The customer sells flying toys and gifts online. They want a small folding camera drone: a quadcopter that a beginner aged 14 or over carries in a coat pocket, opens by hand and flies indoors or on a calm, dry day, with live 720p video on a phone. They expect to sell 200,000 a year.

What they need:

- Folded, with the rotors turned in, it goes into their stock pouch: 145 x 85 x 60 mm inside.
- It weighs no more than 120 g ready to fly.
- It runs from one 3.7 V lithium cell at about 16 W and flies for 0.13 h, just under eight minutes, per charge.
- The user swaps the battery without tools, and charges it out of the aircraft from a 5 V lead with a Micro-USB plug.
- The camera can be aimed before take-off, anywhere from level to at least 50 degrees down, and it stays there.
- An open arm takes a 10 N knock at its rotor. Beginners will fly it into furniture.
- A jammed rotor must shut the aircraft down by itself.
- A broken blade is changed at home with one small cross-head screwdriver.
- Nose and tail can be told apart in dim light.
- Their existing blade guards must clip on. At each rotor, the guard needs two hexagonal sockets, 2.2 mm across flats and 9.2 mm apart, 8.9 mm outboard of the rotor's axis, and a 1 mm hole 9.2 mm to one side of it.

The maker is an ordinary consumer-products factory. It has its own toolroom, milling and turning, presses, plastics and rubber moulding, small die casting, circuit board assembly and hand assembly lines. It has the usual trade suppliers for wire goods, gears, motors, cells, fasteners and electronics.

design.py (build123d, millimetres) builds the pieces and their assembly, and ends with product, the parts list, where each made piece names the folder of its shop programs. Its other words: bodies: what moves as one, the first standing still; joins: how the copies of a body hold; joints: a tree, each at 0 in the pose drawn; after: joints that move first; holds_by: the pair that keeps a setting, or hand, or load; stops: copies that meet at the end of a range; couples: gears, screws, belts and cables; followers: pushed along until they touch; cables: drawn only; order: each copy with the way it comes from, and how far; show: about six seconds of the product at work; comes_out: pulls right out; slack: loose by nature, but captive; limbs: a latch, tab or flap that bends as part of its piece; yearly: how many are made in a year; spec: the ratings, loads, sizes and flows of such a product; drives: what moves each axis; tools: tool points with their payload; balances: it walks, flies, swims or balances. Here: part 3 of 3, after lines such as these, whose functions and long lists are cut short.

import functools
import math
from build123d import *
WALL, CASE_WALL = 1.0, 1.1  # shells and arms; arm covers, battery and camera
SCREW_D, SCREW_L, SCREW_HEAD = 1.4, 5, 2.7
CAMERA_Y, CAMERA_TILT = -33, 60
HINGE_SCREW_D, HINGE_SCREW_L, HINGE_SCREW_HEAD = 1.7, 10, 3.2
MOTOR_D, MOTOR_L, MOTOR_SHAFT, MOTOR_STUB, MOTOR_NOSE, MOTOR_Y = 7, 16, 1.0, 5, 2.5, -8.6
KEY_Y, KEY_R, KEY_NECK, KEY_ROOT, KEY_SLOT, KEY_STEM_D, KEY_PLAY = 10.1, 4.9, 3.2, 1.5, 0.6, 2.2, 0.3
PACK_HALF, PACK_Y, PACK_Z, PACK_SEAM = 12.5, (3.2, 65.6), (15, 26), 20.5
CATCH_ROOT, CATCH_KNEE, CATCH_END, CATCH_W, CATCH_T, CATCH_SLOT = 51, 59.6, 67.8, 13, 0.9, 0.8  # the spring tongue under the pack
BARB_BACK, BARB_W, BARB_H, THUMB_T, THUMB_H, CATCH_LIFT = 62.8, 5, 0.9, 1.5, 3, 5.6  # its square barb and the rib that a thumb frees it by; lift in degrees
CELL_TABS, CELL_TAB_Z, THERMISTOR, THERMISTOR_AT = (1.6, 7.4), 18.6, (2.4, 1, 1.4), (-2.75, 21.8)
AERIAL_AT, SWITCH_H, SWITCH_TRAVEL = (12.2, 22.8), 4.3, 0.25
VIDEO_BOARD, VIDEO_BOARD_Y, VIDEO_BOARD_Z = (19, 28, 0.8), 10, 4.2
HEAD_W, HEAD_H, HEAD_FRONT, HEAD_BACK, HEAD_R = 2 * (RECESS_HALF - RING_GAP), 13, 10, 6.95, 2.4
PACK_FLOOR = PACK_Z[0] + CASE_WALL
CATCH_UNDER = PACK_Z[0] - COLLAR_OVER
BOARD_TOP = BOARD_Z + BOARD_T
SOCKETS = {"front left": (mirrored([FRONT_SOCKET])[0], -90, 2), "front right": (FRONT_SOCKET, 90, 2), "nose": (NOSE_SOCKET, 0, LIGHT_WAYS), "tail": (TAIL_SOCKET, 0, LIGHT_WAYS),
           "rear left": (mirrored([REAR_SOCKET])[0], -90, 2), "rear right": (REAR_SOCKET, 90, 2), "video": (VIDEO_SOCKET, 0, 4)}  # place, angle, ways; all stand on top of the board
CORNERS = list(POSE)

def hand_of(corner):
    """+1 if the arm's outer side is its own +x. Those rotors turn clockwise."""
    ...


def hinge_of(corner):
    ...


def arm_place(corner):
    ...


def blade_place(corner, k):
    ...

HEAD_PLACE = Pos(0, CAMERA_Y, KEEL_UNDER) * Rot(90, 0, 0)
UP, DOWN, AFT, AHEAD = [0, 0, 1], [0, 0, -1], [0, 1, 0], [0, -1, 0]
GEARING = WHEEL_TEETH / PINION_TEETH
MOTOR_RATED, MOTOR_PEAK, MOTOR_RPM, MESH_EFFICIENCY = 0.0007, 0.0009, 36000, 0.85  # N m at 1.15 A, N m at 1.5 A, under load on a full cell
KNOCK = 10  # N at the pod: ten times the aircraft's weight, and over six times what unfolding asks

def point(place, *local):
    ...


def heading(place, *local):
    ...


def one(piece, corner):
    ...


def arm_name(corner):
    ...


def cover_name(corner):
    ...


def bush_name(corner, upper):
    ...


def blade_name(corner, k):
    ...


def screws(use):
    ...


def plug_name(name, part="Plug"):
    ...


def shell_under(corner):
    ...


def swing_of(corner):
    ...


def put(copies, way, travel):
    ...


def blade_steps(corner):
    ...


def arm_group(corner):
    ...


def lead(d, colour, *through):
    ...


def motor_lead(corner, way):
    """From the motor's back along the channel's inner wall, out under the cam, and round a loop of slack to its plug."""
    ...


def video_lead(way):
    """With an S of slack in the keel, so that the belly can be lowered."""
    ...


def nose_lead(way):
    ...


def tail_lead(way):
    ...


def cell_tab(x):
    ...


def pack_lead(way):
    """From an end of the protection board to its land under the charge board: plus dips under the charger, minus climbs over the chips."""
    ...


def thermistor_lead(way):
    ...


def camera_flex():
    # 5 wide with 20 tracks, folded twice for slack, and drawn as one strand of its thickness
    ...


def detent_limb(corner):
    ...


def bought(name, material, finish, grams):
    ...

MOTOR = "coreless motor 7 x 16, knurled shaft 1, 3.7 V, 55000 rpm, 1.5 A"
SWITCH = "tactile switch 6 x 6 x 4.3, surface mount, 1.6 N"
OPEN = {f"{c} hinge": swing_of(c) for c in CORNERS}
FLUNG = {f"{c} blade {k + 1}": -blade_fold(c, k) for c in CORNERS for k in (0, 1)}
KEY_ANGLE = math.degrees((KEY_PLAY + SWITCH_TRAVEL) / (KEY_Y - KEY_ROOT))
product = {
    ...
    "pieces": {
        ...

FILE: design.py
        "Motor can": bought(MOTOR, "steel, nickel plated", "nickel", 2.7), "Motor rotor": bought(MOTOR, "stainless steel", "steel", 0.12),
        "Bush": bought("flanged sintered bush 1.5 x 3 x 3, flange 4 x 0.5", "sintered bronze, oil-soaked", "brass", 0.1),
        "Camera module": bought("camera module 720p, 7 x 7, fixed focus, on a flex cable, 2.8 V", "plastic and glass", "glossy black plastic", 0.3),
        "Video board": bought("2.4 GHz Wi-Fi video module 19 x 28 with wire aerial, 3.7 V 0.3 A", "circuit board", "blue", 2.2),
        "Friction ring": {"bought": "ORING 4x1"},
        "Cell": bought("lithium polymer pouch cell 802248, 3.7 V, 700 mAh, 15 C", "foil pouch, lithium polymer", "silver foil", 16.5),
        "Protection board": bought("1S protection board 10.5 x 5, 10 A", "circuit board", "green", 0.2),
        "Thermistor": bought("NTC thermistor 10k, B 3435, epoxy bead on insulated leads", "epoxy", "black plastic", 0.02),
        "Charge board": {"folder": "charge_board", "material": "FR4", "finish": "green"}, "Charge socket": bought("Micro-USB B socket with four through-hole shell legs, 5 V 1.8 A", "tinned steel, LCP", "steel", 0.2),
        "Pack socket": bought("battery blade socket, 3 ways, 2.5 mm pitch, 10 A", "nylon, gilt phosphor bronze", "grey plastic", 0.3),
        "Bay connector": bought("battery blade connector, 3 ways, 2.5 mm pitch, 10 A", "nylon, gilt brass", "black plastic", 0.6),
        "Switch body": bought(SWITCH, "pa6", "black plastic", 0.25), "Switch button": bought(SWITCH, "pom", "grey plastic", 0.025),
        "Barometer": bought("pressure sensor BMP280, 3 V", "metal lid", "steel", 0.01),
        "Cutoff transistor": bought("P-channel MOSFET 3.3 x 3.3, 20 V 20 A, 10 milliohms at 2.5 V on the gate", "epoxy", "black plastic", 0.03),
        "Socket": bought("keyed header, 1.25 mm pitch, 2 ways, 2 A", "nylon", "white plastic", 0.06), "Plug": bought("keyed crimp plug, 1.25 mm pitch, 2 ways, 2 A on 28 AWG", "nylon", "white plastic", 0.04),
        "Light socket": bought("keyed header, 1.25 mm pitch, 3 ways, 1 A", "nylon", "white plastic", 0.08), "Light plug": bought("keyed crimp plug, 1.25 mm pitch, 3 ways, 1 A", "nylon", "white plastic", 0.05),
        "Video socket": bought("keyed header, 1.25 mm pitch, 4 ways, 1 A", "nylon", "white plastic", 0.1), "Video plug": bought("keyed crimp plug, 1.25 mm pitch, 4 ways, 1 A", "nylon", "white plastic", 0.07),
        "Tail light": {"bought": "LED 3", "finish": "red"},
        "Screw": {"bought": f"TAPPING {SCREW_D}x{SCREW_L}", "finish": "blackened steel"}, "Hinge screw": {"bought": f"TAPPING {HINGE_SCREW_D}x{HINGE_SCREW_L}"},
    },
    "bodies": {
        "frame": ["Lower shell-1"],
        **{f"{c} arm": [arm_name(c), cover_name(c), one("Motor can", c), bush_name(c, 0), bush_name(c, 1), *screws(f"{c} cover")] for c in CORNERS},
        **{f"{c} motor": [one("Motor rotor", c), one("Pinion", c)] for c in CORNERS},
        **{f"{c} rotor": [one("Rotor shaft", c), one("Crown wheel", c), one("Hub", c), one("Hub cap", c), *screws(f"{c} hub")] for c in CORNERS},
        **{f"{c} blade {k + 1}": [blade_name(c, k)] for c in CORNERS for k in (0, 1)},
        "camera": ["Camera front-1", "Camera back-1", "Camera module-1", "Friction ring-5", "Friction ring-6", *screws("camera")],
        "battery": ["Battery bottom-1", "Battery top-1", "Cell-1", "Thermistor-1", "Protection board-1", "Pack socket-1", "Charge board-1", "Charge socket-1"],
        "switch button": ["Switch button-1"],
    },
    "joins": [
        *[join for c in CORNERS for join in (
            [one("Pinion", c), one("Motor rotor", c), "press"], [one("Crown wheel", c), one("Rotor shaft", c), "press"], [one("Hub", c), one("Rotor shaft", c), "press"],
            [bush_name(c, 1), arm_name(c), "press"], [bush_name(c, 0), cover_name(c), "press"])],
        # the plugs sit in friction locks and pull out by hand
        *[join for name in SOCKETS for join in ([plug_name(name, "Socket"), "Flight board-1", "solder"], [plug_name(name), plug_name(name, "Socket"), "press"])],
        *[[copy, "Flight board-1", "solder"] for copy in ("Bay connector-1", "Switch body-1", "Barometer-1", "Cutoff transistor-1")],
        ["Barometer foam-1", "Barometer-1", "glue"],  # only the foam's rim is stuck down, to the board round the sensor, whose port stays free
        ["Video board-1", "Belly cover-1", "glue"], ["Camera module-1", "Camera front-1", "glue"], ["Tail light-1", "Lower shell-1", "glue"],
        ["Battery top-1", "Battery bottom-1", "weld"],  # ultrasonically, on an energy director that melts away and is not drawn
        ["Cell-1", "Battery bottom-1", "glue"], ["Protection board-1", "Battery bottom-1", "glue"], ["Thermistor-1", "Cell-1", "glue"],
        ["Pack socket-1", "Charge board-1", "solder"], ["Charge socket-1", "Charge board-1", "solder"],
    ],
    "joints": [
        # each arm is held at both ends of its swing by its detent; its O-ring adds friction all the way and takes up the play
        *[{"name": f"{c} hinge", "type": "hinge", "on": "frame", "moves": f"{c} arm", "at": list(hinge_of(c)), "axis": [0, 0, -hand_of(c)], "range": [0, swing_of(c)], "holds_by": [f"{c} detent", arm_name(c)]} for c in CORNERS],
        *[{"name": f"{c} rotor", "type": "hinge", "on": f"{c} arm", "moves": f"{c} rotor", "at": point(arm_place(c), 0, 0, 0), "axis": UP, "after": OPEN} for c in CORNERS],
        *[{"name": f"{c} motor", "type": "hinge", "on": f"{c} arm", "moves": f"{c} motor", "at": point(arm_place(c), 0, MOTOR_Y, 0), "axis": heading(arm_place(c), 0, 1, 0)} for c in CORNERS],
        *[{"name": f"{c} blade {k + 1}", "type": "hinge", "on": f"{c} rotor", "moves": f"{c} blade {k + 1}", "at": point(blade_place(c, k), 0, 0, 0), "axis": UP, "slack": True} for c in CORNERS for k in (0, 1)],
        {"name": "camera tilt", "type": "hinge", "on": "frame", "moves": "camera", "at": point(HEAD_PLACE, 0, 0, 0), "axis": [1, 0, 0], "range": [0, CAMERA_TILT], "holds_by": ["Friction ring-5", "Lower shell-1"]},
        {"name": "battery slide", "type": "slide", "on": "frame", "moves": "battery", "at": [0, PACK_Y[1], PACK_SEAM], "axis": AFT, "range": [0, 66], "comes_out": True, "after": {"battery catch": CATCH_LIFT},
         "holds_by": ["battery catch", "Lower shell-1"]},
        {"name": "switch", "type": "slide", "on": "frame", "moves": "switch button", "at": [0, KEY_Y, BOARD_TOP + SWITCH_H], "axis": DOWN, "range": [0, SWITCH_TRAVEL]},
    ],
    "limbs": [
        *[detent_limb(c) for c in CORNERS],
        {"name": "power key", "of": "Top shell-1", "box": [[0.3 - KEY_R, KEY_ROOT + 0.1, BOARD_TOP + SWITCH_H], [KEY_R - 0.3, KEY_Y + KEY_R - 0.3, 47]], "at": [0, KEY_ROOT, 45.6], "axis": [-1, 0, 0], "range": [0, round(KEY_ANGLE, 1)]},
        {"name": "battery catch", "of": "Battery bottom-1", "at": [0, CATCH_ROOT, PACK_Z[0] + CASE_WALL / 2], "axis": [1, 0, 0], "range": [0, CATCH_LIFT],
         "box": [[-CATCH_W / 2 - 0.3, CATCH_ROOT + 0.1, CATCH_UNDER - THUMB_H - 0.1], [CATCH_W / 2 + 0.3, CATCH_END + 0.3, PACK_FLOOR + 0.1]]},
    ],
    "followers": [
        *[{"joint": f"{c} detent", "between": [f"{c} detent", arm_name(c)], "toward": -1} for c in CORNERS],
        {"joint": "switch", "between": ["Switch button-1", "power key"], "toward": -1},
    ],
    "stops": [
        *[{"joint": f"{c} hinge", "at": at, "between": [arm_name(c), shell_under(c)]} for c in CORNERS for at in (0, swing_of(c))],
        {"joint": "camera tilt", "at": 0, "between": ["Camera back-1", "Lower shell-1"]}, {"joint": "camera tilt", "at": CAMERA_TILT, "between": ["Camera front-1", "Belly cover-1"]},
        {"joint": "battery slide", "at": 0, "between": ["Battery bottom-1", "Lower shell-1"]},
    ],
    "couples": [{"follows": f"{c} motor", "drive": f"{c} rotor", "ratio": GEARING, "between": [one("Pinion", c), one("Crown wheel", c)]} for c in CORNERS],
    "drives": [{"joint": f"{c} rotor", "by": [one("Motor can", c), one("Motor rotor", c)], "rated": round(MOTOR_RATED * GEARING * MESH_EFFICIENCY, 4),
                "peak": round(MOTOR_PEAK * GEARING * MESH_EFFICIENCY, 4), "speed": 6 * MOTOR_RPM / GEARING} for c in CORNERS],
    "tools": [{"on": "Camera module-1", "at": point(HEAD_PLACE, 0, 0, HEAD_FRONT), "payload_kg": 0}],  # it carries nothing but its camera
    "balances": True,

    # Rails:
    #   VBAT  3.7 V, 4.5 A in hover, 6.5 A at peak: cell, protection board, 22 AWG pair, charge board, pack socket, bay connector J1, planes of the flight board
    #   +3V0  3.0 V, 50 mA: regulator U5, for processor U1, inertial sensor U2, barometer U3 and receiver U4
    #   VSW   3.7 V, 0.35 A: high-side switch Q5 with its driver Q6, for the video board and the lights
    #   VMOT  3.7 V, 4.1 A in hover, 6 A at peak: cut-off transistor Q8 with its driver Q9, for the four motors; a pull-up holds Q8 open unless U1 closes it
    #         U1 opens Q8 at every stop, a jam's included; before each start it closes Q8 alone, then Q1 to Q4 alone, and refuses if a shunt shows current
    #   VUSB  5 V, 0.3 A: Micro-USB socket, charger and its red lamp on the charge board; reached with the pack out of its bay
    # Loads and inputs:
    #   four motors, 1.5 A each at peak: low-side MOSFETs Q1 to Q4 with flyback diodes and gate pull-downs, 28 AWG pairs to J2 to J5
    #   a shunt under each MOSFET goes to an analogue input of U1, which ramps the start, holds the motor to 1.5 A, and stops all four when one stays jammed for 0.2 s
    #   thermistor on the pouch: to the charger, which pauses outside 3 to 44 C, and by the middle blade to U1
    #   nose lights: pair to pins 1 and 3 of J7; tail light: pair to pins 2 and 3 of J8; Q7 blinks both; power key: SW1 wakes and stops the processor
    #   the two grey wires are the aerials of the receiver and of the video board, and end free
    #   stop: the remote's key, through U4, or the power key holds all four gates low and opens Q8; pulling the battery isolates everything
    "cables": [
        *[motor_lead(c, way) for c in CORNERS for way in (0, 1)], *[video_lead(way) for way in range(4)], *[run(way) for run in (nose_lead, tail_lead) for way in (0, 1)], camera_flex(),
        *[cell_tab(x) for x in CELL_TABS], *[run(way) for run in (pack_lead, thermistor_lead) for way in (0, 1)],
        lead(0.6, "grey", ("frame", [*AERIAL_AT, BOARD_TOP], UP), ("frame", [AERIAL_AT[0], AERIAL_AT[1] + 4, 37], AFT), ("frame", [AERIAL_AT[0] - 2, AERIAL_AT[1] + 28, 37], AFT)),
        lead(0.8, "grey", ("frame", [5, VIDEO_BOARD_Y + 11, VIDEO_BOARD_Z + VIDEO_BOARD[2]], UP), ("frame", [3, VIDEO_BOARD_Y + 17, 10], [-0.4, 1, 0]), ("frame", [0, VIDEO_BOARD_Y + 41, 10], AFT)),
    ],
    "order": [
        # the aircraft is built upright, from the belly up; the camera's flex is latched and the rear leads are clipped in while the belly lies open
        {"put": ["Belly cover-1"]}, put("Video board-1", UP, 15),
        {"group": "camera", "steps": [{"put": ["Camera front-1"]}, put("Camera module-1", AFT, 12), put("Camera back-1", AFT, 8), put(screws("camera"), AFT, 12),
                                      put("Friction ring-5", [-1, 0, 0], 5), put("Friction ring-6", [1, 0, 0], 5)]},
        put("@camera", UP, 20), put([one("Friction ring", c) for c in CORNERS[2:]], UP, 15),
        *[step for c in CORNERS[2:] for step in (arm_group(c), put(f"@{c} arm", UP, 20))],
        # the three plugs from the belly pass up through the keel's window as the lower shell comes down
        put("Lower shell-1", UP, 30), put([*screws("belly"), "Hinge screw-3", "Hinge screw-4"], DOWN, 14),
        put("Nose lens-1", UP, 10), put("Light board-1", UP, 10),
        {"put": ["Tail light-1"], "path": [[0, -6, 0], [0, 0, 12]]},
        {"group": "flight board", "steps": [
            {"put": ["Flight board-1"]}, put(["Switch body-1", "Switch button-1"], UP, 5), put(["Barometer-1", "Cutoff transistor-1"], UP, 5), put("Bay connector-1", DOWN, 5),
            put([plug_name(name, "Socket") for name in SOCKETS], UP, 5), put("Barometer foam-1", UP, 5)]},
        put("@flight board", UP, 22), put(screws("board"), UP, 10),
        put([one("Friction ring", c) for c in CORNERS[:2]], UP, 15),
        *[step for c in CORNERS[:2] for step in (arm_group(c), put(f"@{c} arm", UP, 45))],
        put([plug_name(name) for name in SOCKETS], UP, 8),
        put("Top shell-1", UP, 25), put(screws("shell"), DOWN, 30),
        put(["Hinge screw-1", "Hinge screw-2"], DOWN, 30),  # with the rear arms swung open
        *blade_steps("front right"), *blade_steps("front left"),
        # the pack's two leads are soldered to both boards on the bench, and fold flat as the charge board comes down
        {"group": "battery", "steps": [{"put": ["Battery bottom-1"]}, put("Protection board-1", UP, 12), put("Cell-1", UP, 12),
                                       {"group": "charger", "steps": [{"put": ["Charge board-1"]}, put(["Charge socket-1", "Pack socket-1"], UP, 5)]}, put("@charger", UP, 12),
                                       put("Thermistor-1", UP, 8), put("Battery top-1", UP, 10)]},
        put("@battery", AFT, 70),
    ],
    "show": [
        {"move": {name: to for name, to in OPEN.items() if name.startswith("front")}, "seconds": 1},
        {"move": {name: to for name, to in OPEN.items() if name.startswith("rear")}, "seconds": 1},
        {"move": FLUNG, "seconds": 0.6},
        {"light": True, "move": {"power key": round(KEY_ANGLE, 1)}, "seconds": 0.3},
        {"move": {"power key": 0, "camera tilt": 45}, "seconds": 0.6},
        {"move": {f"{c} rotor": -1440 * hand_of(c) for c in CORNERS}, "seconds": 3, "steady": True},
    ],
    "spec": {"grams": 93, "volts": 3.7, "watts": 16, "run_hours": 0.13,
             "loads": [*[{"joint": f"{c} hinge", "newtons": KNOCK} for c in CORNERS], *[{"joint": f"{c} rotor", "newton_metres": round(MOTOR_PEAK * GEARING, 4)} for c in CORNERS]]},
}
